**Portable ozone generator for clearing smells**

**Who needs it**
- Hotels, car cleaners and fire or flood restorers. They treat empty rooms and vehicles, and leave while the unit works.

**What it must do**
- Two output levels: at least 4 g of ozone an hour on low and 8 g on high.
- Move at least 100 m³ of air an hour, enough to pass a 50 m³ room through it twice.
- Run for a time that the user sets, up to at least 90 minutes, then stop completely with nobody there. A power cut must never make it run past the set time.
- Show at a glance that it is running.

**Limits**
- At most 320 mm deep, 190 mm wide and 310 mm high, with everything that sticks out.
- At most 4.5 kg.
- Carried in one gloved hand: at least 35 mm free under the grip, and a 120 N upward pull at mid-grip without damage.

**Power and safety**
- 230 V, 50 Hz, through a detachable earthed cord with an IEC 60320 C13 connector.
- IEC 60335-1, earthed appliance.
- No opening over 6 mm wide may lead to live or moving parts, even with the dust filter off.

**Environment**
- Indoors at 5 to 30 °C, often damp and dusty. The inside must also stand its own ozone.

**Care and repair**
- The user takes the dust filter off without tools and washes it.
- A trade workshop can replace worn ozone-making parts and failed electronics separately, with ordinary hand tools and a soldering iron.

**Business**
- 4,000 a year.
- Factory cost of 75 dollars or less.

The designer's answer:

**An empty room and a closed door**

Nobody is present while the unit works, so stopping matters as much as making ozone. An electronic timer with a relay needs a memory and a rule for what happens after a power cut. A clockwork timer runs on through the cut and opens its contact at the set time. I take a bought 120-minute one, rated 16 A at 250 V. Everything that uses power sits behind its contact: fan, lamp and both high-voltage supplies stop together. A red neon lamp with a 13 mm dome shows that the unit is running.

Ultraviolet lamps give only a few tenths of a gram an hour each, so 8 g/h would take twenty or more. A corona discharge on ceramic should do it with two bought plates of 90 x 70 x 1 mm, rated 5 g/h and 45 W each. One plate runs on low, and a rocker switch adds the second on high. Each plate has its own supply. A single large supply would need power control for the low setting; two equal ones need only the switch, and I build 8,000 of one kind.

**Two plates in a ring of air**

The fan is a standard 120 mm mains fan, rated 160 m³/h free. It sits at the rear and blows inward, because at the outlet its motor and bearings would stand in fresh ozone.

Its hub is 64 mm across and its bore 115, so the air comes as a ring between radii of 32 and 57.5 mm. Two plates lying flat side by side would span 140 mm: the middle would lie behind the hub and the outer edges beyond the bore. I stand them upright instead, discharge faces outward, 42 mm either side of the fan's axis. Their corners then lie at √(42² + 35²) = 54.7 mm, inside the ring. A 92 mm fan reaches 46 mm from its axis at most, so its stream would miss the top and bottom of the discharge faces.

The supplies go under the plates. Beside them, two cases 42 mm high laid on edge would take the width from 166 to about 250 mm, against a limit of 190.

The air leaves by 48 round-ended slots of 30 x 5 mm in the front. Each opens 145 mm², together 6,940 mm². At 100 m³/h that is 0.028 / 0.00694 = 4 m/s. The unit draws about 125 W, which warms that air by 125 / (1.2 x 1005 x 0.028) = 3.7 K.

**3.5 kV, earthed metal and damp**

Each plate has a full electrode on its back, 74 x 54 mm, and a fine one on its face, within the same outline. The bare border is 8 mm wide, so the path round the edge is 8 + 1 + 8 = 17 mm. The back electrode lies on a bare, earthed aluminium heat sink, which is both return conductor and cooler. A stainless spring feeds the middle of the face and presses the plate on the sink with about 5 N, so one piece does both jobs. The bare high-voltage metal nearest the cover, the spring's screw head, is 28 mm from it.

The holder between sink and supply is glass-filled PBT, because a thermostat lets the sink reach 90 °C, where ABS softens. That thermostat cuts the plate's own supply if the fan stalls or the filter chokes.

The supply rectifies the mains to about 325 V and switches it in a half bridge at about 18 kHz. Half the bus times the transformer's 1:8 is only 1.3 kV; resonance of the leakage with the plate's 0.34 nF lifts it to 3.5. A lower frequency would be easier on the winding, but the discharge's power falls with it.

Potting the whole supply would seal it best, but then one failed transistor scraps everything. I coat the board and cast only the transformer's winding. The board hangs in an ABS cup that stands mouth down on the steel floor, which closes it. With two floor screws out and its wires off, the cup lifts out with its plate, and the board's underside lies open.

**Folding the box**

The outside is stainless 304, for damp and ozone. Moulded housings this size would need large tools for 4,000 a year, which the cost aim won't carry. One U of 1 mm sheet forms front, floor and rear and carries the works; an inverted U of 0.9 mm forms top and sides. With the cover off, the works are open from above and both sides. Going to 1.5 mm for both would add about 1.2 kg and bring the unit to 4.9 kg, over the limit.

The chassis is turret punched and folded, which needs no tool of its own for its many holes. The cover has few holes but awkward folds: its legs are 208 mm long on a 166 mm roof, so on a press brake the first leg would swing into the punch. I have it stamped, with both legs folded at once. I estimate that this saves about two dollars a cover, tool included, against punching and folding in a U die.

The handle is a solid bakelite bow, compression moulded round two M6 brass inserts. Its oval section, 27 x 15 mm, has a modulus of 596 mm³. A pull of 120 N over the 125 mm span gives 120 x 125 / 4 / 596 = 6 MPa, a small part of the 60 or so that bakelite bears in bending. The weaker link is the roof: 60 N a leg on 0.9 mm sheet gives roughly 1.5 x 60 / (π x 0.9²) x 4 = 140 MPa, against about 205 at yield. Washers of 18 mm under the sheet spread the load; the factor 4 is for their 9 mm radius on a roof 166 mm wide.

**Filter, guard and small mouldings**

The woven stainless mesh lies in an ABS frame that snaps on the fan guard. Nail notches in all four walls let it come off whichever way round it sits. The guard stays behind with the fan's screws, and its rings leave gaps of 5 to 5.2 mm. A moulded box keeps ozone off the timer; silicone closes its wire slot. The parts next to live wiring are flame-retardant grades. Inlet, rocker, lamp, terminal strip, thermostats, feet and screws are standard parts.

**Order of assembly**

Feet and earth screws go on the chassis first, then inlet, rocker, lamp, terminal strip, timer with its wires and box, and knob. The fan and guard follow. On the bench, each transformer is soldered to its board, the plate voltage is checked and the timing resistor chosen, and the board is coated and screwed into its cup. Holder, sink, thermostat, spring and plate go on top. The two supplies drop in and take four screws. Earth wires are connected first, then the rest. The cover, with its handle, is lowered over the works and takes twelve screws; the filter clips on last.

**Check against the brief**

- Output of 4 and 8 g/h: to be tested. The plates are rated 5 and 10. At 45 W each that is 9 Wh a gram, where generators fed with dry air commonly take 13 to 20; that would give only 2.3 to 3.5 g/h a plate. If samples confirm it, plates and supplies must grow.
- Air, 100 m³/h: to be tested with guard and filter in place; the fan gives 160 free.
- Run time: met, 120 minutes, and a power cut doesn't stop the clockwork.
- Running light: met, a 13 mm red dome on the front, fed through the timer's contact.
- Size: met, 285 x 170 x 276 mm over knob, filter, screw heads and handle.
- Mass: met, about 3.7 kg.
- Hand room: met, 42.5 mm.
- 120 N pull: to be tested; the roof sheet governs.
- Mains and cord: met, with a C14 inlet.
- IEC 60335-1: to be tested.
- Openings: met, 5.2 mm at most.
- Damp, dust, ozone and rooms of 5 to 30 °C: to be tested.
- Filter without tools: met in layout; the pull is to be measured. Its stainless mesh and ABS frame can be washed.
- Repair: met for access, missed for tools. A plate lifts out by hand once the cover is off. A board comes off with a hex key, a spanner, a screwdriver and a soldering iron. But the timing resistor suits one board with one plate, and choosing another takes a measurement at 3.5 kV, beyond ordinary hand tools. Before release the driver must be made to hold the voltage itself. Still to be worked out are how it senses the 3.5 kV, for which the transformer's 36 V auxiliary winding may serve, how far it must shift the frequency to cover the mains' range and the scatter of plates, and what it adds to the cost. The model doesn't have this regulation. Whether a new plate or board then keeps the voltage right without another timing resistor is to be tested.
- Cost: not costed; parts, tools and labour must be priced against the 75 dollars before release. The stamped cover, identical supplies, unpotted boards and standard parts serve it.

The weak spots are in the supply. Nothing regulates the plate's voltage, which I estimate at 3.2 to 3.9 kV over mains of 207 to 253 V; that is why the timing resistor is chosen unit by unit. The plate's capacitance under discharge is the least certain figure, so first samples must settle it before transformers are ordered. The cup has no gasket, and I estimate its air at 37 K above the room, so the coating needs a life test in ozone. The tip of the spring's screw is 4 mm from the sink, 2.5 of it solid PBT, and wants a discharge test. Finally, the cover's folds must be set closely: if they stay open, the screws pull the roof into a dome.

design.py (build123d, millimetres) builds the pieces and their assembly, and ends with product, the parts list, where each made piece names the folder of its shop programs. Its other words: bodies: what moves as one, the first standing still; joins: how the copies of a body hold; joints: a tree, each at 0 in the pose drawn; holds_by: the pair that keeps a setting, or hand, or load; flexible: thin and springy; cables: drawn only; order: each copy with the way it comes from, and how far; show: about six seconds of the product at work; yearly: how many are made in a year; spec: the ratings, loads, sizes and flows of such a product. Part 1 of 2:

FILE: design.py
"""Portable ozone generator, 5 / 10 g/h, with a 120 minute clockwork timer."""

from math import cos, radians, sin, tan

from build123d import *


# Case
WIDTH, DEPTH, HEIGHT = 166, 266, 208
SHEET, COVER_SHEET = 1, 0.9  # the thinner cover has 0.2 of play over the chassis
COVER_BEND, CHASSIS_BEND = 3.5, 1  # inside radii
COVER_CORNER = 2
OVERHANG = 6  # the cover projects past the end walls
FLANGE, FLANGE_GAP = 16, 0.5
NOTCH = COVER_BEND  # corner relief of the chassis
COLLAR = 1.1  # height of the tapped collars
M3, M4, M6, M4_CLEAR, M6_CLEAR = 3, 4, 6, 4.5, 6.4
COVER_HOLE = 4.8  # takes up the scatter of the chassis' bends
FLOOR, FOOT_SEAT = 10, 2.8  # height of the feet, and their depth under the screw
TOP = FLOOR + HEIGHT
HALF_W, HALF_D = WIDTH / 2 - SHEET, DEPTH / 2 - OVERHANG  # outside of the chassis
SCREW_IN = 8  # from the chassis edge to the cover screws
SIDE_SCREWS = [(side * y, z) for side in (-1, 1) for y, z in ((HALF_D - SCREW_IN, 169), (HALF_D - SCREW_IN, 52), (90, FLOOR + SCREW_IN))]
FEET = [(x, y) for x in (-60, 60) for y in (-92, 92)]

# Front
VENT_L, VENT_W, VENT_COLUMN, VENT_ROW, VENT_Z = 30, 5, 35, 8, 145
VENT_COLUMNS = [((k - 1.5) * VENT_COLUMN, rows) for k, rows in enumerate((10, 14, 14, 10))]
CONTROL_X, CONTROL_Z = 46, 59
LAMP_X = -4.5  # midway between the rims of rocker and knob
ROCKER_CUT, ROCKER_TILT = (13, 19.2), 10  # cut-out of a 21 x 15 rocker switch
LAMP_HOLE, SHAFT_HOLE, TIMER_PITCH = 10.2, 8, 64
TIMER_TURN = 270
DIAL_R, DIAL_STEP, DIAL_DEPTH = 20, 22, 0.2
DIAL_DOTS = [(-90 - TIMER_TURN + k * DIAL_STEP, 2.4 - k // 3 * 0.4) for k in range(12)]  # angle and diameter, from 120 minutes down to 10

# Rear and floor
FAN_SIDE, FAN_DEPTH, FAN_PITCH, FAN_BORE, FAN_FLANGE, FAN_HUB = 120, 38, 105, 115, 5, 64  # standard 120 mm fan
FAN_HOLE = FAN_BORE - 1  # the largest punch
FAN_SCREWS = [(x * FAN_PITCH / 2, y * FAN_PITCH / 2) for x in (-1, 1) for y in (-1, 1)]
INLET_CUT, INLET_Z = (27.5, 32), 45  # cut-out of an IEC 60320 C14 inlet with fuse
STUDS = [(28, 98), (-28, 98)]  # one for the inlet's earth wire, one for those of fan and heat sinks
SERRATED_T, LUG_T = 0.8, 0.75
STRIP_X, STRIP_Y, STRIP_POLES, STRIP_PITCH, STRIP_SEAT = -8, -78, 4, 10, 7.4
STRIP_SCREWS = [(STRIP_X + x * STRIP_PITCH, STRIP_Y) for x in (-1, 1)]

# Handle
HANDLE_PITCH, HANDLE_RISE, HANDLE_BEND = 125, 50, 18  # on its centre line
HANDLE_W, HANDLE_T = 27, 15  # oval section
INSERT_D, INSERT_L, INSERT_THREAD, INSERT_GROOVE = 9, 14, 11, 0.6  # standard blind M6 insert for moulding in

# Knob
KNOB_D, KNOB_TOP_D, SKIRT_H, DOME_H, KNOB_H = 34, 31, 5.5, 8, 21
KNOB_WALL, KNOB_GAP, KNOB_SEAT, KNOB_PRESS = 1.8, 1.5, 11, 0.09
HUB_D, HUB_SLIT, CLIP_L, CLIP_T = 9, 1.6, 4, 0.5  # the hub is slit from end to end, and a spring clip squeezes it: it pulls off with about 45 N
GRIP_HEAD, GRIP_TIP = (10, 6), (-18.5, 2.8)  # centre and radius of the grip's ends
GRIP_ROOM = (10, 4.2), (-11.5, 2)  # the same for its hollow
GRIP_DRAFT, GRIP_CROWN, GRIP_BLEND, POINTER_Z = 4, 50, 2.5, 8
SHAFT_D, SHAFT_FLAT = 6, 4.6  # standard 6 mm D shaft

# Timer and its box
TIMER_D, TIMER_DEPTH, TIMER_PLATE, TIMER_EAR = 50, 24, 1.2, 9
BOX_D, BOX_DEPTH, BOX_BOSS, BOX_PILOT = 58, 48, 13, 3
TIMER_TABS = [(-5, -10), (5, -10)]

# High-voltage supply
WALL, DRAFT = 2, 1
CASE_L, CASE_W, CASE_H = 105, 64, 42
EAR_PITCH, EAR_W, EAR_T = 119, 14, 3
POST_PITCH, POST_SPAN, POST_D, POST_H, PILOT = 60, 34, 6.4, 8, 2.3
POSTS = [(x * POST_PITCH / 2, y * POST_SPAN / 2) for x in (-1, 1) for y in (-1, 1)]
BOARD_L, BOARD_W, BOARD_T, BOARD_Z, BOARD_HOLE = 100, 59, 1.6, 6, 3.2
SHELF_Z, GROOVE, PILOT_L = BOARD_Z + BOARD_T, 4.4, 8.5
LEAD_X, LEAD_Y, LEAD_PLAY = 45, 5, 0.4
LEAD_D = {-1: 1.8, 1: 3}  # wires at the mains end and at the high-voltage end
TRANSFORMER_X, TRANSFORMER_SIZE, TRANSFORMER_PINS = 28, (36, 40, 30), (26, 22.5)
CORE_T, OUTLET_Z, TRANSFORMER_SPAN, BOARD_SPAN = 12, 26, 34, 51
TRANSFORMER_SCREWS = [(TRANSFORMER_X, y * TRANSFORMER_SPAN / 2) for y in (-1, 1)]
BOARD_SCREWS = [(x, y * BOARD_SPAN / 2) for x in (-40, TRANSFORMER_X) for y in (-1, 1)]  # one pair beside the transformer, so the board fits one way only
SUPPLY_X, SUPPLY_Y = 47, 10
PLATE_KV, PLATE_NF, PLATE_WATTS = 3.5, 0.34, 45  # the plate at work: peak voltage, capacitance and power
TURNS_RATIO, LEAKAGE_MH, AUX_V = 8, 5.5, 36  # the transformer, tuned to that plate; the auxiliary winding's peak at the plate's voltage

# Discharge cell
PLATE_L, PLATE_W, PLATE_T, PLATE_BORDER, ELECTRODE_T = 90, 70, 1, 8, 0.1
FIELD_L, FIELD_W = PLATE_L - 2 * PLATE_BORDER, PLATE_W - 2 * PLATE_BORDER  # electrodes and the sink's land: 17 of ceramic lie between the poles
COMB_PITCH, COMB_LINE, PAD = 4, 0.8, 12
CELL_X = 38  # from the middle to the back of each holder
SINK_BASE, LAND, FINS, FIN_H, FIN_T, FIN_PITCH = 3, 3, 10, 21, 1.6, 7.5
SINK_FLANGE, SINK_FLANGE_T, FLANGE_Y = 26, 6, -48
SINK_SCREWS, SINK_EARTH = [(x, FLANGE_Y) for x in (-31, 31)], (-18, FLANGE_Y)
THERMOSTAT_X, THERMOSTAT_PITCH, THERMOSTAT_EAR, THERMOSTAT_H, THERMOSTAT_TABS = 10, 24, 0.7, 20, 12  # standard half-inch disc thermostat
THERMOSTAT_SCREWS = [(THERMOSTAT_X + x * THERMOSTAT_PITCH / 2, FLANGE_Y) for x in (-1, 1)]
HOLDER_WALL, HOLDER_DRAFT, GUSSET = 2.5, 0.5, 24
HOLDER_FOOT, HOLDER_SOLE, HOLDER_TOE = 20, 2.7, 6
HOLDER_SCREWS = [(x, SUPPLY_X - CELL_X + y) for x, y in POSTS]
HOLDER_L, HOLDER_BOTTOM = POST_PITCH + HOLDER_FOOT, FLOOR + SHEET + CASE_H + POST_H - VENT_Z
PLATE_PLAY, PLATE_LIFT, RIM_H, NAIL_NOTCH = 0.4, 1.3, 7, 24
LIP_L, LIP_W, LIP_PITCH = 10, 2.5, 36
POCKET_L, POCKET_W = PLATE_L + 2 * PLATE_PLAY, PLATE_W + 2 * PLATE_PLAY
BOSS_Y, BOSS_H, BOSS_PILOT = -43, 13, 2.4
SCREW_CLEAR, PEG_D, PEG_Y = 3.4, 2, -6.8
TERMINAL_W, TERMINAL_T, TERMINAL_BEND, TERMINAL_ANGLE, TERMINAL_CURL = 8, 0.5, 3, 13, 35
TERMINAL_HEEL, TERMINAL_ROOT, TERMINAL_TIP = -9.5, 4.5, 4
TERMINAL_FREE = 10  # degrees that the arm is bent further than it sits: about 5 N on the plate
TAB_W, TAB_L, TAB_HOLE, TAB_DETENT, TAB_CHAMFER = 4.8, 7.5, 1.4, 3.4, 0.8  # standard 4.8 x 0.5 push-on tab, IEC 61210
TERMINAL_DROP = BOSS_H - LAND - PLATE_T
TERMINAL_ARM = (TERMINAL_DROP - (2 * TERMINAL_BEND + TERMINAL_T) * (1 - cos(radians(TERMINAL_ANGLE)))) / sin(radians(TERMINAL_ANGLE))

# Fan guard and filter
GUARD_SIDE, GUARD_T, GUARD_H, GUARD_CORNER, GUARD_LEAD = 124, 2.5, 6, 6, 1.3
RIB, RING_PITCH, RINGS, SPOKES = 2, 7, 6, 8
MESH_T, MESH_PITCH = 0.4, 6
FRAME_WALL, FRAME_PLAY, FRAME_OPENING = 1.6, 0.3, 112
FRAME_UNDER = GUARD_H + MESH_T
BARB_L, BARB, WINDOW_L, WINDOW_W = 10, 0.5, 50, 2.5
PULL_PITCH, PULL_L, PULL_H = 84, 18, 3.2

UP = (Align.CENTER, Align.CENTER, Align.MIN)
DOWN = (Align.CENTER, Align.CENTER, Align.MAX)
FLIP = Rot(180, 0, 0)
FRONT = Plane.XZ.offset(HALF_D)
REAR = Plane((0, HALF_D, 0), x_dir=(-1, 0, 0), z_dir=(0, 1, 0))
SUPPLIES = [Pos(side * SUPPLY_X, SUPPLY_Y, FLOOR + SHEET) * Rot(0, 0, 90) for side in (1, -1)]
EAR_SCREWS = [(x, SUPPLY_Y + y * EAR_PITCH / 2) for x in (SUPPLY_X, -SUPPLY_X) for y in (-1, 1)]
CELLS = [Plane((side * CELL_X, SUPPLY_Y, VENT_Z), x_dir=(0, side, 0), z_dir=(side, 0, 0)).location for side in (1, -1)]


def make_chassis():
    """Front, floor and rear in one U, with flanges turned in."""
    top, inner = TOP - SHEET, HALF_D - FLANGE
    with BuildPart() as chassis:
        for wall, mode in ((0, Mode.ADD), (SHEET, Mode.SUBTRACT)):
            with BuildPart(mode=mode) as box:
                with Locations((0, 0, (FLOOR + top) / 2)):
                    Box(2 * (HALF_W - wall), 2 * (HALF_D - wall), top - FLOOR - 2 * wall)
                fillet(box.edges(), CHASSIS_BEND + SHEET - wall)
        with Locations((0, 0, FLOOR + FLANGE)):
            Box(WIDTH, 2 * inner, HEIGHT, align=UP, mode=Mode.SUBTRACT)
        with Locations((0, inner + FLANGE / 2 - SHEET, top)):  # the rear wall has no top flange
            Box(2 * (HALF_W - NOTCH), FLANGE, 2 * NOTCH, mode=Mode.SUBTRACT)
        with Locations((0, HALF_D - SHEET / 2, top)):
            Box(2 * (HALF_W - NOTCH), SHEET, NOTCH, align=DOWN)
        for side in (-1, 1):
            with Locations((side * HALF_W, 0, top)):
                Box(2 * NOTCH, DEPTH, 2 * NOTCH, mode=Mode.SUBTRACT)
            for end in (-1, 1):
                with Locations((side * HALF_W, end * HALF_D, FLOOR)):
                    Box(2 * NOTCH, 2 * FLANGE, 2 * NOTCH, mode=Mode.SUBTRACT)
                with Locations((side * HALF_W, end * (inner - FLANGE_GAP / 2), FLOOR)):
                    Box(2 * NOTCH, FLANGE_GAP, 2 * FLANGE, mode=Mode.SUBTRACT)
        with BuildSketch(FRONT):
            for x, rows in VENT_COLUMNS:
                with Locations((x, VENT_Z)), GridLocations(0, VENT_ROW, 1, rows):
                    SlotOverall(VENT_L, VENT_W)
            with Locations((-CONTROL_X, CONTROL_Z)):
                Rectangle(*ROCKER_CUT)
            with Locations((LAMP_X, CONTROL_Z)):
                Circle(LAMP_HOLE / 2)
            with Locations((CONTROL_X, CONTROL_Z)):
                Circle(SHAFT_HOLE / 2)
                with GridLocations(0, TIMER_PITCH, 1, 2):
                    Circle(M4_CLEAR / 2)
        extrude(amount=-SHEET, mode=Mode.SUBTRACT)
        with BuildSketch(FRONT):
            for angle, d in DIAL_DOTS:
                with Locations((CONTROL_X, CONTROL_Z)), PolarLocations(DIAL_R, 1, angle):
                    Circle(d / 2)
        extrude(amount=-DIAL_DEPTH, mode=Mode.SUBTRACT)
        with BuildSketch(REAR):
            with Locations((0, VENT_Z)):
                Circle(FAN_HOLE / 2)
                with Locations(*FAN_SCREWS):
                    Circle(M4_CLEAR / 2)
            with Locations((0, INLET_Z)):
                Rectangle(*INLET_CUT)
        extrude(amount=-SHEET, mode=Mode.SUBTRACT)
        with Locations(*[(x, y, FLOOR) for x, y in STUDS]):
            Cylinder(M4_CLEAR / 2, SHEET, align=UP, mode=Mode.SUBTRACT)
        collars = [  # thread, and the places where its screws enter
            (M4, [Pos(side * HALF_W, y, z) * Rot(0, -90 * side, 0) for side in (-1, 1) for y, z in SIDE_SCREWS]),
            (M3, [Pos(x, y, FLOOR) for x, y in FEET]),
            (M4, [Pos(x, y, FLOOR + SHEET) * FLIP for x, y in EAR_SCREWS]),
            (M3, [Pos(x, y, FLOOR + SHEET) * FLIP for x, y in STRIP_SCREWS]),
        ]
        for thread, places in collars:
            with Locations(*places):
                Cylinder((thread + SHEET) / 2, SHEET + COLLAR, align=UP)
                Cylinder(thread / 2, SHEET + COLLAR, align=UP, mode=Mode.SUBTRACT)
    return chassis.part


def make_cover():
    with BuildPart() as cover:
        with BuildSketch(Plane.XZ):
            RectangleRounded(WIDTH, 2 * HEIGHT, COVER_BEND + COVER_SHEET)
            offset(amount=-COVER_SHEET, mode=Mode.SUBTRACT)
            split(bisect_by=Plane.XZ, keep=Keep.BOTTOM)
        extrude(amount=DEPTH / 2, both=True)
        fillet(cover.edges().filter_by(Axis.X).group_by(Axis.Z)[0], COVER_CORNER)
        with BuildSketch(Plane.YZ):
            with Locations(*[(y, z - FLOOR) for y, z in SIDE_SCREWS]):
                Circle(COVER_HOLE / 2)
        extrude(amount=WIDTH, both=True, mode=Mode.SUBTRACT)
        with Locations((0, 0, HEIGHT)), GridLocations(0, HANDLE_PITCH, 1, 2):
            Hole(M6_CLEAR / 2)
    return cover.part


def make_handle():
    """A solid oval bow, moulded round its two inserts."""
    with BuildPart() as handle:
        with BuildLine(Plane.YZ):
            FilletPolyline(*[(side * HANDLE_PITCH / 2, z) for side, z in ((1, 0), (1, HANDLE_RISE), (-1, HANDLE_RISE), (-1, 0))], radius=HANDLE_BEND)
        with BuildSketch():
            with Locations((0, HANDLE_PITCH / 2)):
                Ellipse(HANDLE_W / 2, HANDLE_T / 2)
        sweep()
        with GridLocations(0, HANDLE_PITCH, 1, 2):
            add(insert_blank(), mode=Mode.SUBTRACT)
    return handle.part


def insert_blank():
    """The groove keeps the insert from pulling out; its knurl isn't drawn."""
    with BuildPart(mode=Mode.PRIVATE) as blank:
        Cylinder(INSERT_D / 2 - INSERT_GROOVE, INSERT_L, align=UP)
        with Locations((0, 0, 0), (0, 0, 0.6 * INSERT_L)):
            Cylinder(INSERT_D / 2, 0.4 * INSERT_L, align=UP)
    return blank.part


def d_section(tight=0):
    """Section of the timer's shaft, with the flat on top."""
    with BuildSketch(mode=Mode.PRIVATE) as section:
        Circle((SHAFT_D - tight) / 2)
        with Locations((0, SHAFT_FLAT - tight / 2)):
            Rectangle(SHAFT_D, SHAFT_D, mode=Mode.SUBTRACT)
    return section.sketch


def drop(head, tip):
    """Outline round two circles on the y axis, each as centre and radius."""
    spread = (head[1] - tip[1]) / (head[0] - tip[0])
    ends = [(r * (1 - spread**2) ** 0.5, y - r * spread) for y, r in (tip, head)]
    with BuildSketch(mode=Mode.PRIVATE) as outline:
        for y, r in (head, tip):
            with Locations((0, y)):
                Circle(r)
        Polygon(*ends, *[(-x, y) for x, y in ends[::-1]], align=None)
    return outline.sketch


def knob_form(head, tip, wall=0):
    """Domed skirt and drop-shaped grip; with a wall, the room inside them."""
    with BuildPart(mode=Mode.PRIVATE) as form:
        extrude(drop(head, tip), KNOB_H + 1, dir=(0, 0, 1), taper=GRIP_DRAFT)
        with Locations((0, 4, KNOB_H - GRIP_CROWN)):
            Cylinder(GRIP_CROWN - wall, KNOB_D, rotation=(0, 90, 0), mode=Mode.INTERSECT)
        with BuildSketch(Plane.XZ) as skirt:
            with BuildLine():
                rim = Polyline((0, DOME_H - wall), (0, 0), (KNOB_D / 2 - wall, 0), (KNOB_D / 2 - wall - 0.1, 1.5), (KNOB_TOP_D / 2 - wall, SKIRT_H - wall))
                TangentArc(rim @ 0, rim @ 1, tangent=(1, 0))
            make_face()
            fillet(skirt.vertices().sort_by(Axis.Y)[-2], 0.8)
        revolve(axis=Axis.Z)
    return form.part


def under_pointer():
    with BuildPart(mode=Mode.PRIVATE) as room:
        with BuildSketch():
            with Locations((0, -KNOB_D / 2 - 0.2)):
                Rectangle(12, 10, align=(Align.CENTER, Align.MAX))
        extrude(amount=POINTER_Z, taper=GRIP_DRAFT)
    return room.part


def knob_room():
    depth = KNOB_H - 1.5 * KNOB_WALL
    with BuildPart(mode=Mode.PRIVATE) as room:
        add(knob_form(*GRIP_ROOM, KNOB_WALL))
        Cone(HUB_D / 2, HUB_D / 2 + 0.25, KNOB_H, align=UP, mode=Mode.SUBTRACT)
        with BuildSketch():
            Rectangle(HUB_SLIT, HUB_D, align=(Align.CENTER, Align.MAX))
        extrude(amount=depth, taper=0.5)
        extrude(d_section(KNOB_PRESS), KNOB_SEAT)
        extrude(d_section(-0.02), KNOB_SEAT * 0.6, taper=0.55)  # lead-in, which the clip closes on the shaft
        with Locations((0, -0.7)):
            Cone(2.2, 1.5, depth, align=UP)
    return room.part


def make_knob():
    with BuildPart() as knob:
        add(knob_form(GRIP_HEAD, GRIP_TIP))
        fillet([edge for edge in knob.edges() if edge.is_interior], GRIP_BLEND)
        fillet(knob.faces().sort_by(Axis.Z)[-1].edges(), 1.2)
        add(under_pointer(), mode=Mode.SUBTRACT)
        add(knob_room(), mode=Mode.SUBTRACT)
    return knob.part


def make_knob_clip():
    with BuildPart() as clip:
        with BuildSketch():
            Circle(HUB_D / 2 + CLIP_T)
            Circle(HUB_D / 2, mode=Mode.SUBTRACT)
            Rectangle(HUB_SLIT, HUB_D, align=(Align.CENTER, Align.MIN), mode=Mode.SUBTRACT)
        extrude(amount=CLIP_L)
    return clip.part


def make_timer_box():
    """Shields the timer from the stream of ozone; the two front screws draw it against the timer's plate."""
    with BuildPart() as box:
        with BuildSketch():
            Circle(BOX_D / 2)
        extrude(amount=BOX_DEPTH, taper=DRAFT)
        fillet(box.edges().group_by(Axis.Z)[-1], 1.5 * WALL)
        with BuildSketch():
            SlotCenterToCenter(TIMER_PITCH, TIMER_EAR - 1, rotation=90)
        extrude(amount=BOX_BOSS, taper=DRAFT)
        with BuildPart(mode=Mode.SUBTRACT) as room:
            with BuildSketch():
                Circle(BOX_D / 2 - WALL)
            extrude(amount=BOX_DEPTH - WALL, taper=DRAFT)
            fillet(room.edges().group_by(Axis.Z)[-1], WALL / 2)
        with BuildSketch():
            with Locations((0, TIMER_TABS[0][1])):
                SlotOverall(14, 4)  # way out for the wires, closed with silicone once they are in
        extrude(amount=BOX_DEPTH, mode=Mode.SUBTRACT)
        with GridLocations(0, TIMER_PITCH, 1, 2):
            Cone(BOX_PILOT / 2, BOX_PILOT / 2 + 0.13, BOX_BOSS, align=UP, mode=Mode.SUBTRACT)
    return box.part


def case_form(wall=0):
    """Outside of the supply case; with a wall, the room inside it. Four grooves down its sides end on the shelves that carry the board."""
    with BuildPart(mode=Mode.PRIVATE) as form:
        with BuildSketch():
            RectangleRounded(CASE_L - 2 * wall, CASE_W - 2 * wall, 2 * WALL - wall)
        extrude(amount=CASE_H - wall, taper=DRAFT)
        with BuildSketch(Plane.XY.offset(SHELF_Z + WALL - wall)):
            with Locations(*[(x, y * CASE_W / BOARD_SPAN) for x, y in BOARD_SCREWS]):
                SlotCenterToCenter(CASE_W - BOARD_SPAN, GROOVE + 2 * wall, rotation=90)
        extrude(amount=CASE_H, taper=-DRAFT, mode=Mode.SUBTRACT)
        fillet(form.edges().group_by(Axis.Z)[-1], WALL - wall / 2)
    return form.part


def board_pilots():
    with BuildPart(mode=Mode.PRIVATE) as pilots:
        with Locations(*[(x, y, SHELF_Z) for x, y in BOARD_SCREWS]):
            Cone(PILOT / 2 + 0.05, PILOT / 2 - 0.05, PILOT_L, align=UP)
    return pilots.part


def make_supply_case():
    """A cup that stands mouth down on the floor, which shuts the stream of ozone out. It has ears for the floor,
    bosses for the board and posts for the plate holder; with the ears' two screws out, it lifts off and the board lies open."""
    with BuildPart() as case:
        add(case_form())
        with BuildSketch():
            SlotCenterToCenter(EAR_PITCH, EAR_W)
            with GridLocations(EAR_PITCH, 0, 2, 1):
                Circle(M4_CLEAR / 2, mode=Mode.SUBTRACT)
        extrude(amount=EAR_T)
        add(case_form(WALL), mode=Mode.SUBTRACT)
        with Locations(*[(x, y, CASE_H) for x, y in POSTS], *[(x, y, SHELF_Z + WALL) for x, y in BOARD_SCREWS]):
            Cone(POST_D / 2, POST_D / 2 - 0.15, POST_H, align=UP)
        with Locations(*[(x, y, CASE_H) for x, y in POSTS]):
            Cylinder(PILOT / 2, POST_H, align=UP, mode=Mode.SUBTRACT)
        add(board_pilots(), mode=Mode.SUBTRACT)
        for end, d in LEAD_D.items():  # the leads slide in these holes, so the board can be drawn out
            with Locations((end * LEAD_X, 0, CASE_H)), GridLocations(0, 2 * LEAD_Y, 1, 2):
                Hole((d + LEAD_PLAY) / 2, WALL)
    return case.part


def make_driver_board():
    with BuildPart() as board:
        with BuildSketch():
            RectangleRounded(BOARD_L, BOARD_W, WALL)
            with Locations(*BOARD_SCREWS, *TRANSFORMER_SCREWS):
                Circle(BOARD_HOLE / 2, mode=Mode.SUBTRACT)
        extrude(amount=BOARD_T)
    return board.part

def make_transformer():
    """The sectioned winding, vacuum-cast in a moulded shell with two pin rails and two feet for screws."""
    length, width, height = TRANSFORMER_SIZE
    under = (height - CORE_T) / 2
    with BuildPart() as transformer:
        Box(length - CORE_T, width - CORE_T, height, align=UP)
        fillet(transformer.edges().filter_by(Axis.X), 4)
        with GridLocations(TRANSFORMER_PINS[0], 0, 2, 1):
            Box(4, width - 10, under, align=UP)
        with Locations((LEAD_X - TRANSFORMER_X - 2, 0, OUTLET_Z)):
            Box(9, 2 * (LEAD_Y + LEAD_D[1]), OUTLET_Z - under - CORE_T, align=DOWN)  # the secondary's leads are cast into this outlet
        Box(POST_D, width, under, align=UP)
        with GridLocations(0, TRANSFORMER_SPAN, 1, 2):
            Cylinder(PILOT / 2, PILOT_L, align=UP, mode=Mode.SUBTRACT)
    return transformer.part


def make_transformer_core():
    length, width, height = TRANSFORMER_SIZE
    with BuildPart() as core:
        with Locations((0, 0, height / 2)):
            Box(length, width, CORE_T)
            Box(length - CORE_T, width - CORE_T, CORE_T, mode=Mode.SUBTRACT)
    return core.part


def lip_windows():
    """Openings through which the mould forms the underside of the holder's four lips."""
    with BuildPart(mode=Mode.PRIVATE) as windows:
        with BuildSketch():
            with GridLocations(POCKET_L - LIP_W, LIP_PITCH, 2, 2):
                Rectangle(LIP_W + 0.8, LIP_L + 0.8)
        extrude(amount=LAND + PLATE_T + PLATE_LIFT, taper=3)
    return windows.part


def foot_holes():
    with BuildPart(mode=Mode.PRIVATE) as holes:
        with BuildSketch(Plane.XZ.offset(-HOLDER_BOTTOM)):
            with Locations(*HOLDER_SCREWS):
                Circle(SCREW_CLEAR / 2)
        extrude(amount=-2 * HOLDER_WALL)
    return holes.part


def make_plate_holder():
    """A frame on two feet. The heat sink's land reaches through it from behind, and the plate slides in from above, under four lips.
    It drops behind the low top rim; lifted there by a nail, it pulls out again."""
    middle, high = SUPPLY_X - CELL_X, -POCKET_W / 2 - HOLDER_BOTTOM
    with BuildPart() as holder:
        with BuildSketch():
            with Locations((0, HOLDER_BOTTOM + high / 2)), GridLocations(HOLDER_L - 2 * HOLDER_WALL, 0, 2, 1):
                Rectangle(HOLDER_WALL, high)  # gussets
        extrude(amount=GUSSET, taper=HOLDER_DRAFT)
        with BuildSketch(Plane.YZ):
            Polygon((HOLDER_BOTTOM + 6, GUSSET), (-POCKET_W / 2 - 1, HOLDER_WALL), (0, HOLDER_WALL), (0, GUSSET), align=None)
        extrude(amount=HOLDER_L, both=True, mode=Mode.SUBTRACT)
        for reach in (middle + POST_SPAN / 2 + HOLDER_TOE, middle - POST_SPAN / 2 - HOLDER_TOE):  # between the feet lies room for the lead's connector
            with BuildSketch():
                with Locations((0, HOLDER_BOTTOM)), GridLocations(POST_PITCH, 0, 2, 1):
                    Rectangle(HOLDER_FOOT, 2 * HOLDER_SOLE)
            extrude(amount=reach, taper=HOLDER_DRAFT)
        split(bisect_by=Plane.XZ.offset(-HOLDER_BOTTOM), keep=Keep.BOTTOM)
        with Locations((0, HOLDER_BOTTOM + high / 2)):
            Box(HOLDER_L, high, HOLDER_WALL, align=UP)
        with BuildSketch():
            RectangleRounded(POCKET_L + 2 * HOLDER_WALL, POCKET_W + 2 * HOLDER_WALL, HOLDER_WALL)
        extrude(amount=RIM_H, taper=DRAFT)
        with BuildSketch(Plane.XY.offset(HOLDER_WALL)):
            Rectangle(POCKET_L, POCKET_W)
            with GridLocations(POCKET_L, LIP_PITCH, 2, 2):
                Rectangle(2 * LIP_W, LIP_L, mode=Mode.SUBTRACT)
            with Locations((0, POCKET_W / 2)):
                Rectangle(NAIL_NOTCH, 4 * HOLDER_WALL)
        extrude(amount=RIM_H, taper=-DRAFT, mode=Mode.SUBTRACT)
        with Locations((0, POCKET_W / 2, LAND + PLATE_T)):
            Box(POCKET_L + 0.4, 4 * HOLDER_WALL, RIM_H, align=UP, mode=Mode.SUBTRACT)
        Box(FIELD_L + 2 * PLATE_PLAY, FIELD_W + 2 * PLATE_PLAY, HOLDER_WALL, align=UP, mode=Mode.SUBTRACT)
        add([lip_windows(), foot_holes()], mode=Mode.SUBTRACT)
        with Locations(*SINK_SCREWS):
            Hole(SCREW_CLEAR / 2)
        with Locations((0, BOSS_Y)):
            Cone(POST_D / 2 + 0.2, POST_D / 2, BOSS_H, align=UP)
            with Locations((0, PEG_Y)):
                Cone(PEG_D / 2 + 0.7, PEG_D / 2 + 0.5, BOSS_H, align=UP)
                Cylinder(PEG_D / 2 - 0.1, BOSS_H + 1.5, align=UP)
            with Locations((0, 0, HOLDER_WALL)):
                Cone(BOSS_PILOT / 2, BOSS_PILOT / 2 + 0.12, BOSS_H, align=UP, mode=Mode.SUBTRACT)
    return holder.part


def sink_section():
    """Extruded section: a raised land for the plate, fins along the air stream, and a thick flange below for the threads."""
    finned = (FINS - 1) * FIN_PITCH + FIN_T
    with BuildSketch(mode=Mode.PRIVATE) as section:
        Rectangle(finned, SINK_BASE, align=(Align.CENTER, Align.MAX))
        Rectangle(FIELD_W - 2 * SINK_BASE, SINK_BASE, align=(Align.CENTER, Align.MAX), mode=Mode.SUBTRACT)
        Rectangle(FIELD_W, LAND, align=(Align.CENTER, Align.MIN))
        with GridLocations(FIN_PITCH, 0, FINS, 1):
            Rectangle(FIN_T, FIN_H, align=(Align.CENTER, Align.MAX))
        with Locations((-finned / 2, 0)):
            Rectangle(SINK_FLANGE, SINK_FLANGE_T, align=(Align.MAX, Align.MAX))
        fillet(section.vertices(), 0.4)
    return section.sketch


def make_heat_sink():
    """Bare and earthed: it is also the contact of the plate's back electrode."""
    with BuildPart() as sink:
        with BuildSketch(Plane.YZ):
            add(sink_section())
        extrude(amount=FIELD_L / 2, both=True)
        with Locations(*SINK_SCREWS, *THERMOSTAT_SCREWS):
            Hole(M3 / 2)
        with Locations(SINK_EARTH):
            Hole(M4 / 2)
    return sink.part


def terminal_outline():
    """The terminal's flat foot, with its push-on tab."""
    with BuildSketch(mode=Mode.PRIVATE) as foot:
        with Locations((0, (TERMINAL_HEEL + TERMINAL_ROOT) / 2)):
            Rectangle(TERMINAL_W, TERMINAL_ROOT - TERMINAL_HEEL)
        with Locations((0, TERMINAL_HEEL - TAB_L / 2)):
            Rectangle(TAB_W, TAB_L)
        fillet(foot.vertices().group_by(Axis.Y)[1], 0.5)
        chamfer(foot.vertices().group_by(Axis.Y)[0], TAB_CHAMFER)
        with Locations((0, TERMINAL_HEEL - TAB_L + TAB_DETENT)):
            Circle(TAB_HOLE / 2, mode=Mode.SUBTRACT)
        Circle(SCREW_CLEAR / 2, mode=Mode.SUBTRACT)
        with Locations((0, PEG_Y)):
            Circle(PEG_D / 2, mode=Mode.SUBTRACT)
    return foot.sketch


def make_terminal():
    """Contact spring: it feeds the pad in the middle of the plate, and presses the plate on its heat sink."""
    middle = TERMINAL_BEND + TERMINAL_T / 2
    with BuildPart() as terminal:
        with BuildSketch():
            add(terminal_outline())
        extrude(amount=TERMINAL_T)
        with BuildLine(Plane.YZ):
            root = JernArc((TERMINAL_ROOT, TERMINAL_T / 2), (1, 0), middle, -TERMINAL_ANGLE)
            arm = PolarLine(root @ 1, TERMINAL_ARM, -TERMINAL_ANGLE)
            contact = JernArc(arm @ 1, arm % 1, middle, TERMINAL_ANGLE + TERMINAL_CURL)
            PolarLine(contact @ 1, TERMINAL_TIP, TERMINAL_CURL)
        with BuildSketch(Plane.XZ.offset(-TERMINAL_ROOT)):
            Rectangle(TERMINAL_W, TERMINAL_T, align=(Align.CENTER, Align.MIN))
        sweep()
    return terminal.part


def make_ozone_plate():
    with BuildPart() as plate:
        Box(PLATE_L, PLATE_W, PLATE_T, align=UP)
        add(make_plate_electrode(), mode=Mode.SUBTRACT)
    return plate.part


def make_plate_electrode():
    """The glazed discharge comb with its bare pad, and the full electrode on the back."""
    lines = FIELD_W // COMB_PITCH + 1
    with BuildPart() as electrode:
        with BuildSketch(Plane.XY.offset(PLATE_T)):
            with GridLocations(0, COMB_PITCH, 1, lines):
                Rectangle(FIELD_L, COMB_LINE)
            Rectangle(2 * COMB_LINE, (lines - 1) * COMB_PITCH)
            Rectangle(PAD, PAD)
        extrude(amount=-ELECTRODE_T)
        Box(FIELD_L, FIELD_W, ELECTRODE_T, align=UP)
    return electrode.part


def make_thermostat_cap():
    """Sensing cap with its bracket."""
    with BuildPart() as cap:
        with BuildSketch():
            Circle(10.1)
            SlotCenterToCenter(THERMOSTAT_PITCH, 8)
            with GridLocations(THERMOSTAT_PITCH, 0, 2, 1):
                Circle(SCREW_CLEAR / 2, mode=Mode.SUBTRACT)
        extrude(amount=THERMOSTAT_EAR)
        Cylinder(17 / 2, 4.5, align=UP)
        add(make_thermostat_body(), mode=Mode.SUBTRACT)
    return cap.part


def make_thermostat_body():
    with BuildPart() as body:
        with Locations((0, 0, THERMOSTAT_EAR)):
            Cylinder(15 / 2, 11 - THERMOSTAT_EAR, align=UP)
    return body.part


def make_thermostat_tabs():
    with BuildPart() as tabs:
        with Locations((0, 0, THERMOSTAT_H)), GridLocations(THERMOSTAT_TABS, 0, 2, 1):
            Box(0.8, 6.3, THERMOSTAT_H - 11, align=DOWN)
    return tabs.part


def make_fan_guard():
    rings = [(FAN_BORE + RIB) / 2 - (k + 1) * RING_PITCH for k in range(RINGS)]
    with BuildPart() as guard:
        with BuildSketch():
            RectangleRounded(GUARD_SIDE - 2, GUARD_SIDE - 2, GUARD_CORNER - 1)
            Circle(FAN_BORE / 2, mode=Mode.SUBTRACT)
            Circle(rings[-1])
            with Locations(*FAN_SCREWS):
                Circle(M4_CLEAR / 2, mode=Mode.SUBTRACT)
        extrude(amount=GUARD_T)
        with BuildSketch(Plane.XZ):
            with Locations(*[(r, GUARD_H / 2) for r in rings]):
                Trapezoid(RIB, GUARD_H, 90 - DRAFT)
        revolve(axis=Axis.Z)
        for k in range(SPOKES):
            with BuildSketch(Plane.YZ.rotated((0, 0, (k + 0.5) * 360 / SPOKES)).offset(rings[-1])):
                Trapezoid(RIB, GUARD_H, 90 - DRAFT, align=(Align.CENTER, Align.MIN))
            extrude(amount=(GUARD_SIDE - GUARD_T - 0.5) / 2 / cos(radians(180 / SPOKES)) - rings[-1])
        with BuildSketch(Plane.XY.offset(GUARD_T)):  # the frame's barbs catch under this rim
            RectangleRounded(GUARD_SIDE, GUARD_SIDE, GUARD_CORNER)
            offset(amount=-GUARD_T, mode=Mode.SUBTRACT)
        extrude(amount=GUARD_H - GUARD_T, taper=DRAFT)
        chamfer(guard.faces().group_by(Axis.Z)[-1].sort_by(SortBy.AREA)[-1].outer_wire().edges(), GUARD_LEAD)  # leads the frame on
    return guard.part


def make_filter_mesh():
    count, opening = GUARD_SIDE // MESH_PITCH - 1, MESH_PITCH - 0.6
    edge = RectangleRounded(GUARD_SIDE - 0.5, GUARD_SIDE - 0.5, GUARD_CORNER).wire()
    holes = [place * Wire.make_rect(opening, opening) for place in GridLocations(MESH_PITCH, MESH_PITCH, count, count)]
    with BuildPart() as mesh:
        extrude(Face(edge, holes), MESH_T, clean=False)
    return mesh.part


def frame_windows(length):
    """Slots that free the middle of each wall of the filter frame, so that it springs."""
    with BuildPart(mode=Mode.PRIVATE) as windows:
        with BuildSketch(Plane.XY.offset(GUARD_T - BARB)):
            with PolarLocations(GUARD_SIDE / 2 + FRAME_PLAY - WINDOW_W / 2, 4):
                Rectangle(WINDOW_W, length)
        extrude(amount=FRAME_UNDER + FRAME_WALL, taper=-3)
    return windows.part


def frame_pulls():
    """Two notches in each wall, by which finger nails pull the frame off, whichever way round it sits."""
    with BuildPart(mode=Mode.PRIVATE) as pulls:
        with BuildSketch():
            with PolarLocations(GUARD_SIDE / 2, 4), GridLocations(0, PULL_PITCH, 1, 2):
                Rectangle(4 * FRAME_WALL, PULL_L)
        extrude(amount=PULL_H, taper=5)
    return pulls.part


def make_filter_frame():
    inner, pane = GUARD_SIDE / 2 + FRAME_PLAY, (FRAME_OPENING + RIB) / 3
    tip, crest = GUARD_SIDE / 2 - BARB, GUARD_T - BARB
    with BuildPart() as frame:
        with BuildSketch(Plane.XY.offset(FRAME_PLAY)):
            RectangleRounded(2 * (inner + FRAME_WALL + 0.2), 2 * (inner + FRAME_WALL + 0.2), GUARD_CORNER + FRAME_WALL)
        extrude(amount=FRAME_UNDER + FRAME_WALL - FRAME_PLAY, taper=DRAFT)
        with BuildSketch(Plane.XY.offset(FRAME_PLAY)):
            RectangleRounded(2 * inner, 2 * inner, GUARD_CORNER)
        extrude(amount=FRAME_UNDER - FRAME_PLAY, taper=DRAFT, mode=Mode.SUBTRACT)
        with BuildSketch(Plane.XY.offset(FRAME_UNDER)):
            with GridLocations(pane, pane, 3, 3):
                RectangleRounded(pane - RIB, pane - RIB, 3)
        extrude(amount=FRAME_WALL, mode=Mode.SUBTRACT)
        add([frame_windows(WINDOW_L), frame_pulls()], mode=Mode.SUBTRACT)
        for k in range(4):  # barbs: 30 degrees on, 45 degrees off
            with BuildSketch(Plane.XZ.rotated((0, 0, 90 * k))):
                Polygon((inner, FRAME_PLAY), (inner + 0.2, crest + inner + 0.2 - tip), (tip, crest), (tip, crest - 0.3), align=None)
            extrude(amount=BARB_L / 2, both=True)
    return frame.part


def make_timer():
    with BuildPart() as timer:
        with BuildSketch():
            Circle(BOX_D / 2)
            SlotCenterToCenter(TIMER_PITCH, TIMER_EAR, rotation=90)
            with GridLocations(0, TIMER_PITCH, 1, 2):
                Circle(M4_CLEAR / 2, mode=Mode.SUBTRACT)
        extrude(amount=-TIMER_PLATE)
        Cylinder(TIMER_D / 2, TIMER_DEPTH, align=DOWN)
        with Locations(*[(x, y, -TIMER_DEPTH) for x, y in TIMER_TABS]):
            Box(0.8, TAB_W, TAB_L, align=DOWN)
        Cylinder(SHAFT_D / 2 + 0.05, 10, align=DOWN, mode=Mode.SUBTRACT)
    return timer.part


def make_timer_shaft():
    with BuildPart() as shaft:
        Cylinder(SHAFT_D / 2, SHEET + KNOB_GAP + KNOB_SEAT, align=UP)
        chamfer(shaft.edges().group_by(Axis.Z)[-1], 0.5)
        extrude(d_section(), KNOB_H, mode=Mode.INTERSECT)
        Cylinder(SHAFT_D / 2, 10, align=DOWN)
    return shaft.part


def make_rocker_housing():
    width, length = ROCKER_CUT
    with BuildPart() as housing:
        Box(21, 15, 2, align=UP)
        fillet(housing.edges().filter_by(Axis.Z), 1)
        chamfer(housing.faces().sort_by(Axis.Z)[-1].edges(), 0.5)
        Box(length - 0.3, width - 0.3, 12.5, align=DOWN)
        with BuildSketch(Plane.XZ):  # snap wings
            Polygon((length / 2 - 0.2, -0.8), (length / 2 - 0.2, -8), (length / 2 + 0.55, -2.9), align=None)
            mirror(about=Plane.YZ)
        extrude(amount=3, both=True)
        with Locations((0, 0, -4.6)):
            Box(length - 2.3, width - 1.7, 10, align=UP, mode=Mode.SUBTRACT)
        with Locations((0, 0, 1)):
            Cylinder(0.65, width - 0.8, rotation=(90, 0, 0), mode=Mode.SUBTRACT)
        with Locations((0, 0, -12.5), (7, 0, -12.5)):
            Box(0.8, TAB_W, TAB_L, align=DOWN)
    return housing.part


def make_rocker():
    reach, slope = ROCKER_CUT[1] / 2 - 1.3, tan(radians(ROCKER_TILT))
    with BuildPart() as rocker:
        with BuildSketch(Plane.XZ.rotated((0, -ROCKER_TILT, 0)).shift_origin((0, 0, 1))):  # on low
            Circle(reach)
            Polygon((0, 1.3), (-reach, 1.3 + reach * slope), (-reach, -2), (reach, -2), (reach, 1.3 + reach * slope), align=None, mode=Mode.INTERSECT)
        extrude(amount=ROCKER_CUT[0] / 2 - 1, both=True)
        with Locations((0, 0, 1)):
            Cylinder(0.6, ROCKER_CUT[0] - 0.9, rotation=(90, 0, 0))
    return rocker.part


def make_lamp():
    with BuildPart() as lamp:
        with BuildSketch(Plane.XZ):
            with BuildLine():
                rim = Polyline((0, 4), (0, -22), (5, -22), (5, 0), (6.5, 0), (6.5, 1))
                TangentArc(rim @ 0, rim @ 1, tangent=(1, 0))
            make_face()
        revolve(axis=Axis.Z)
        with Locations((-2.5, 0, -22), (2.5, 0, -22)):
            Box(0.5, 2.8, 7, align=DOWN)
    return lamp.part


def make_inlet():
    width, height = INLET_CUT
    pins = [(-7, 3), (7, 3), (0, 7)]
    with BuildPart() as inlet:
        with BuildSketch():
            RectangleRounded(31, 36, 2)
        extrude(amount=3)
        with BuildSketch():
            RectangleRounded(width - 0.4, height - 0.4, 2.3)
        extrude(amount=-24)
        with BuildSketch(Plane.XY.offset(3)):
            Polygon((-12.3, -3.3), (12.3, -3.3), (12.3, 8.3), (7.3, 13.3), (-7.3, 13.3), (-12.3, 8.3), align=None)
        extrude(amount=-16.5, mode=Mode.SUBTRACT)
        with Locations(*[(x, y, -14) for x, y in pins]):
            Box(2, 4, 15.5, align=UP)
        with Locations(*[(x, y, -24) for x, y in pins]):
            Box(0.8, 6.3, 8, align=DOWN)
        with BuildSketch(Plane.XZ):  # snaps
            Polygon((width / 2 - 0.5, -SHEET - 0.1), (width / 2 - 0.5, -SHEET - 7), (width / 2 + 1, -SHEET - 0.1), align=None)
            mirror(about=Plane.YZ)
        extrude(amount=4, both=True)
        with BuildSketch(Plane.XY.offset(3)):  # fuse drawer
            with Locations((0, -10.2)):
                Rectangle(24, 8)
                Rectangle(23, 7, mode=Mode.SUBTRACT)
        extrude(amount=-1.5, mode=Mode.SUBTRACT)
    return inlet.part


def make_fan_frame():
    with BuildPart() as frame:
        with BuildSketch(Plane.XY, Plane.XY.offset(FAN_DEPTH - FAN_FLANGE)):
            RectangleRounded(FAN_SIDE, FAN_SIDE, 6)
            with Locations(*FAN_SCREWS):
                Circle(4.3 / 2, mode=Mode.SUBTRACT)
        extrude(amount=FAN_FLANGE)
        Cylinder(FAN_SIDE / 2 - 0.2, FAN_DEPTH, align=UP)
        Cylinder(FAN_BORE / 2, FAN_DEPTH, align=UP, mode=Mode.SUBTRACT)
        Cylinder(FAN_HUB / 2, FAN_FLANGE, align=UP)
        with PolarLocations((FAN_HUB + FAN_BORE) / 4, 3, -90):
            Box((FAN_BORE - FAN_HUB) / 2 + 2, 5, FAN_FLANGE, align=UP)
    return frame.part


def make_fan_rotor():
    low, high, tip = FAN_FLANGE + 0.4, FAN_DEPTH - 0.5, FAN_BORE / 2 - 1.5
    with BuildPart() as blade:
        for r, lean in ((FAN_HUB / 2 - 12, 54), (tip + 2, 28)):
            with BuildSketch(Plane((r, 0, (low + high) / 2), (0, cos(radians(lean)), sin(radians(lean))), (1, 0, 0))):
                Rectangle(0.85 * (high - low) / sin(radians(lean)), 1.5)
        loft()
        Cylinder(tip, FAN_DEPTH, align=UP, mode=Mode.INTERSECT)
    with BuildPart() as rotor:
        with Locations((0, 0, low)):
            Cylinder(FAN_HUB / 2, high - low, align=UP)
        fillet(rotor.edges().group_by(Axis.Z)[-1], 2.5)
        with PolarLocations(0, 5):
            add(blade.part)
    return rotor.part


def make_strip_housing():
    with BuildPart() as housing:
        Box(STRIP_POLES * STRIP_PITCH - 3, 5.6, 2.5, align=UP)
        with GridLocations(STRIP_PITCH, 0, STRIP_POLES, 1):
            Box(STRIP_PITCH - 1, 19, STRIP_SEAT, align=UP)
            with GridLocations(0, 9.6, 1, 2):
                Cylinder(3.45, 15.5, align=UP)
                with Locations((0, 0, 10)):
                    Cylinder(2.6, 10, align=UP, mode=Mode.SUBTRACT)  # clamp screws sit in these towers
            with Locations((0, 0, 3.9)):
                Cylinder(2.7, 19, rotation=(90, 0, 0), mode=Mode.SUBTRACT)
        with GridLocations(STRIP_PITCH, 0, STRIP_POLES - 1, 1):
            Hole(1.6)
    return housing.part


def make_strip_tubes():
    with BuildPart() as tubes:
        with Locations((0, 0, 3.9)), GridLocations(STRIP_PITCH, 0, STRIP_POLES, 1):
            Cylinder(2.7, 15, rotation=(90, 0, 0))
            Cylinder(1.75, 15, rotation=(90, 0, 0), mode=Mode.SUBTRACT)
    return tubes.part


def make_ring_terminal():
    with BuildPart() as terminal:
        with BuildSketch():
            Circle(4)
            Rectangle(7, 2.8, align=(Align.MIN, Align.CENTER))
            Circle(2.15, mode=Mode.SUBTRACT)
        extrude(amount=LUG_T)
        with BuildSketch(Plane.YZ.offset(6.2)):
            with Locations((0, 1.65)):
                Circle(1.65)
                Circle(0.9, mode=Mode.SUBTRACT)
        extrude(amount=4.8)
    return terminal.part


def make_foot():
    with BuildPart() as foot:
        Cone(12.5 / 2, 15 / 2, FLOOR, align=DOWN)
        fillet(foot.edges().group_by(Axis.Z)[0], 1.1)
        Hole(3.3 / 2)
        with Locations((0, 0, -FOOT_SEAT)):
            Hole(6.8 / 2, FLOOR)
        add(make_foot_washer(), mode=Mode.SUBTRACT)
    return foot.part


def make_foot_washer():
    with BuildPart() as washer:
        with Locations((0, 0, -FOOT_SEAT)):
            Cylinder(8.4 / 2, 1, align=UP)
        Hole(3.3 / 2, FLOOR)
    return washer.part


def make_handle_insert():
    with BuildPart() as insert:
        add(insert_blank())
        Cylinder(M6 / 2, INSERT_THREAD, align=UP, mode=Mode.SUBTRACT)
    return insert.part


def make_screw(d, length, head, high, socket=False):
    with BuildPart() as screw:
        Cylinder(head / 2, high, align=UP)
        fillet(screw.edges().group_by(Axis.Z)[-1], high * (0.85 if socket else 0.6))
        with BuildSketch(Plane.XY.offset(high)):
            if socket:
                RegularPolygon(d * 0.36, 6)
            else:
                with PolarLocations(0, 2, 0, 180):
                    Rectangle(d, d / 5)
        extrude(amount=-high * 0.6, mode=Mode.SUBTRACT)
        Cylinder(d / 2, length, align=DOWN)
    return screw.part


def make_nut(d, flats, high):
    with BuildPart() as nut:
        with BuildSketch():
            RegularPolygon(flats / 2, 6, major_radius=False)
            Circle(d / 2, mode=Mode.SUBTRACT)
        extrude(amount=high)
    return nut.part


def make_washer(bore, outside, high):
    with BuildPart() as washer:
        Cylinder(outside / 2, high, align=UP)
        Hole(bore / 2)
    return washer.part


KNOB_AT = FRONT.location * Pos(CONTROL_X, CONTROL_Z)
TIMER_AT = KNOB_AT * Pos(0, 0, -SHEET)
ROCKER_AT = FRONT.location * Pos(-CONTROL_X, CONTROL_Z) * Rot(0, 0, 90)
LAMP_AT = FRONT.location * Pos(LAMP_X, CONTROL_Z)

GUARD_AT = REAR.location * Pos(0, VENT_Z)
FAN_AT = GUARD_AT * Pos(0, 0, -SHEET - FAN_DEPTH)
INLET_AT = REAR.location * Pos(0, INLET_Z)
STRIP_AT = Pos(STRIP_X, STRIP_Y, FLOOR + SHEET)
LEGS = [Pos(0, side * HANDLE_PITCH / 2, TOP) for side in (-1, 1)]
TERMINALS = [cell * Pos(0, BOSS_Y, BOSS_H) for cell in CELLS]
THERMOSTATS = [cell * Pos(THERMOSTAT_X, FLANGE_Y, -SINK_FLANGE_T) * FLIP for cell in CELLS]
STUDS_AT = [Pos(x, y, FLOOR + SHEET) for x, y in STUDS]
FAN_EARTH = FAN_AT * Pos(FAN_PITCH / 2, -FAN_PITCH / 2) * FLIP
SINK_EARTHS = [cell * Pos(*SINK_EARTH, -SINK_FLANGE_T) * FLIP for cell in CELLS]
EARTHS = [*STUDS_AT, FAN_EARTH, *SINK_EARTHS]
LUG_WAYS = [(-90,), (0, -45, -90), (90,), (90, 45), (90, 135)]  # of the ring terminals on each earth point
LUGS = [[place * Pos(0, 0, SERRATED_T + k * LUG_T) * Rot(0, 0, way) for k, way in enumerate(ways)] for place, ways in zip(EARTHS, LUG_WAYS)]

if __name__ == "__main__":
    button_screw, fan_screw = make_screw(4, 6, 7.6, 2.2, socket=True), make_screw(4, 16, 8, 3.1)
    tapping_screw, board_screw, lock_nut = make_screw(2.9, 9.5, 5.5, 2.4), make_screw(2.9, 8, 5.5, 2.4), make_nut(4, 7, 5)
    case, board, transformer = make_supply_case(), make_driver_board(), make_transformer()
    holder, sink, terminal = make_plate_holder(), make_heat_sink(), make_terminal()
    assembly = Compound(children=[
        Location() * make_chassis(),  # Chassis-1
        Pos(0, 0, FLOOR) * make_cover(),  # Cover-1
        *[Pos(side * WIDTH / 2, y, z) * Rot(0, 90 * side, 0) * button_screw for side in (1, -1) for y, z in SIDE_SCREWS],  # Cover screw
        Pos(0, 0, TOP) * make_handle(),  # Handle-1
        *[leg * make_handle_insert() for leg in LEGS],  # Handle insert
        *[leg * Pos(0, 0, -COVER_SHEET) * FLIP * make_washer(6.4, 18, 1.6) for leg in LEGS],  # Handle washer
        *[leg * Pos(0, 0, -COVER_SHEET - 1.6) * FLIP * make_washer(6.4, 11, 0.7) for leg in LEGS],  # Handle lock washer
        *[leg * Pos(0, 0, -COVER_SHEET - 1.6 - 0.7) * FLIP * make_screw(6, 12, 12, 4.6) for leg in LEGS],  # Handle screw
        *[Pos(x, y, FLOOR) * make_foot() for x, y in FEET],  # Foot
        *[Pos(x, y, FLOOR) * make_foot_washer() for x, y in FEET],  # Foot washer
        *[Pos(x, y, FLOOR - FOOT_SEAT) * FLIP * make_screw(3, 6, 5.6, 2.4) for x, y in FEET],  # Foot screw
        TIMER_AT * make_timer(),  # Timer-1
        TIMER_AT * make_timer_shaft(),  # Timer shaft-1
        TIMER_AT * Pos(0, 0, -TIMER_PLATE) * Rot(0, 180, 0) * make_timer_box(),  # Timer box-1
        *[KNOB_AT * Pos(0, side * TIMER_PITCH / 2) * make_screw(3.9, 13, 7.4, 3.2) for side in (-1, 1)],  # Timer screw
        KNOB_AT * Pos(0, 0, KNOB_GAP) * make_knob(),  # Knob-1
        KNOB_AT * Pos(0, 0, KNOB_GAP) * make_knob_clip(),  # Knob clip-1
        ROCKER_AT * make_rocker_housing(),  # Switch housing-1
        ROCKER_AT * make_rocker(),  # Switch rocker-1
        LAMP_AT * make_lamp(),  # Lamp-1
        LAMP_AT * Pos(0, 0, -SHEET) * FLIP * make_nut(10, 13, 3),  # Lamp nut-1
        INLET_AT * make_inlet(),  # Inlet-1
        FAN_AT * make_fan_frame(),  # Fan frame-1
        FAN_AT * make_fan_rotor(),  # Fan rotor-1
        GUARD_AT * make_fan_guard(),  # Fan guard-1
        *[GUARD_AT * Pos(x, y, GUARD_T) * fan_screw for x, y in FAN_SCREWS],  # Fan screw
        *[GUARD_AT * Pos(x, y, -SHEET - FAN_FLANGE) * FLIP * lock_nut for x, y in FAN_SCREWS],  # Fan nut
        GUARD_AT * Pos(0, 0, GUARD_H) * make_filter_mesh(),  # Filter mesh-1
        GUARD_AT * make_filter_frame(),  # Filter frame-1
        *[place * Pos(0, 0, -SHEET) * FLIP * make_screw(4, 12, 8, 3.1) for place in STUDS_AT],  # Earth screw
        *[place * make_washer(4.3, 8, SERRATED_T) for place in EARTHS],  # Earth washer
        *[place * make_ring_terminal() for lugs in LUGS for place in lugs],  # Earth ring terminal
        *[lugs[-1] * Pos(0, 0, LUG_T) * lock_nut for lugs in LUGS[:2]],  # Earth nut
        FAN_EARTH * Pos(0, 0, SERRATED_T + LUG_T) * fan_screw,  # Fan earth screw-1
        FAN_EARTH * Pos(0, 0, -FAN_FLANGE) * FLIP * lock_nut,  # Fan earth nut-1
        *[lugs[-1] * Pos(0, 0, LUG_T) * make_screw(4, 8, 8, 3.1) for lugs in LUGS[-2:]],  # Sink earth screw
        STRIP_AT * make_strip_housing(),  # Terminal strip housing-1
        STRIP_AT * make_strip_tubes(),  # Terminal strip tubes-1
        *[Pos(x, y, FLOOR + SHEET + STRIP_SEAT) * make_screw(3, 10, 5.6, 2.4) for x, y in STRIP_SCREWS],  # Strip screw
        *[place * case for place in SUPPLIES],  # Supply case
        *[place * Pos(0, 0, BOARD_Z) * board for place in SUPPLIES],  # Driver board
        *[place * Pos(TRANSFORMER_X, 0, SHELF_Z) * transformer for place in SUPPLIES],  # Transformer
        *[place * Pos(TRANSFORMER_X, 0, SHELF_Z) * make_transformer_core() for place in SUPPLIES],  # Transformer core
        *[place * Pos(x, y, BOARD_Z) * FLIP * board_screw for place in SUPPLIES for x, y in TRANSFORMER_SCREWS],  # Transformer screw
        *[place * Pos(x, y, BOARD_Z) * FLIP * board_screw for place in SUPPLIES for x, y in BOARD_SCREWS],  # Board screw
        *[Pos(x, y, FLOOR + SHEET + EAR_T) * button_screw for x, y in EAR_SCREWS],  # Supply screw
        *[place * holder for place in CELLS],  # Plate holder
        *[place * Pos(x, HOLDER_BOTTOM + HOLDER_SOLE - abs(z) * tan(radians(HOLDER_DRAFT)), z) * Rot(-90, 0, 0) * tapping_screw for place in CELLS for x, z in HOLDER_SCREWS],  # Holder screw
        *[place * sink for place in CELLS],  # Heat sink
        *[place * Pos(x, y, HOLDER_WALL) * make_screw(3, 8, 5.6, 2.4) for place in CELLS for x, y in SINK_SCREWS],  # Sink screw
        *[place * make_thermostat_cap() for place in THERMOSTATS],  # Thermostat cap
        *[place * make_thermostat_body() for place in THERMOSTATS],  # Thermostat body
        *[place * make_thermostat_tabs() for place in THERMOSTATS],  # Thermostat tabs
        *[place * Pos(x, y, -SINK_FLANGE_T - THERMOSTAT_EAR) * FLIP * make_screw(3, 6, 5.6, 2.4) for place in CELLS for x, y in THERMOSTAT_SCREWS],  # Thermostat screw
        *[place * Pos(0, 0, LAND) * make_ozone_plate() for place in CELLS],  # Ozone plate
        *[place * Pos(0, 0, LAND) * make_plate_electrode() for place in CELLS],  # Plate electrode
        *[place * terminal for place in TERMINALS],  # Contact spring
        *[place * Pos(0, 0, TERMINAL_T) * tapping_screw for place in TERMINALS],  # Contact screw
    ])


def at(place, *point):
    return tuple((place * Pos(*point)).position)


def wire(finish, *points, d=LEAD_D[-1]):
    ways = [(Vector(b) - Vector(a)).normalized() for a, b in zip(points[:1] + points[:-1], points[1:] + points[-1:])]
    return {"d": d, "finish": finish, "through": [["frame", point, tuple(way)] for point, way in zip(points, ways)]}


def pole(k, end):
    """From a pole of the terminal strip (0 and 1 switched live, 2 and 3 neutral) out of its front (-1) or rear (1) end."""
    return [at(STRIP_AT, (k - (STRIP_POLES - 1) / 2) * STRIP_PITCH, end * y, 3.9) for y in (6, 16)]


def lug(point, k=0):
    """From a ring terminal straight out of its barrel."""
    return [at(LUGS[point][k], x, 0, 1.65) for x in (10, 16)]


def lead(place, x, y, z, out):
    """From a tab or pad straight out along z."""
    return [at(place, x, y, z), at(place, x, y, z + out)]


def supply_lead(k, end, side):
    """From the mains (-1) or high-voltage (1) end of a supply up through its case."""
    root = SHELF_Z + (OUTLET_Z if end > 0 else 0)
    return [at(SUPPLIES[k], end * LEAD_X, side * LEAD_Y, z) for z in (root, CASE_H, CASE_H + 3)]


def thermostat_lead(k, side):
    return lead(THERMOSTATS[k], side * THERMOSTAT_TABS / 2, 0, THERMOSTAT_H, 14)


BROWN, BLUE, BLACK, GREEN = "brown plastic", "blue plastic", "black plastic", "#9acd32 plastic"
TIMER_IN, TIMER_OUT = [lead(TIMER_AT, x, y, -TIMER_DEPTH - TAB_L, -22) for x, y in TIMER_TABS]
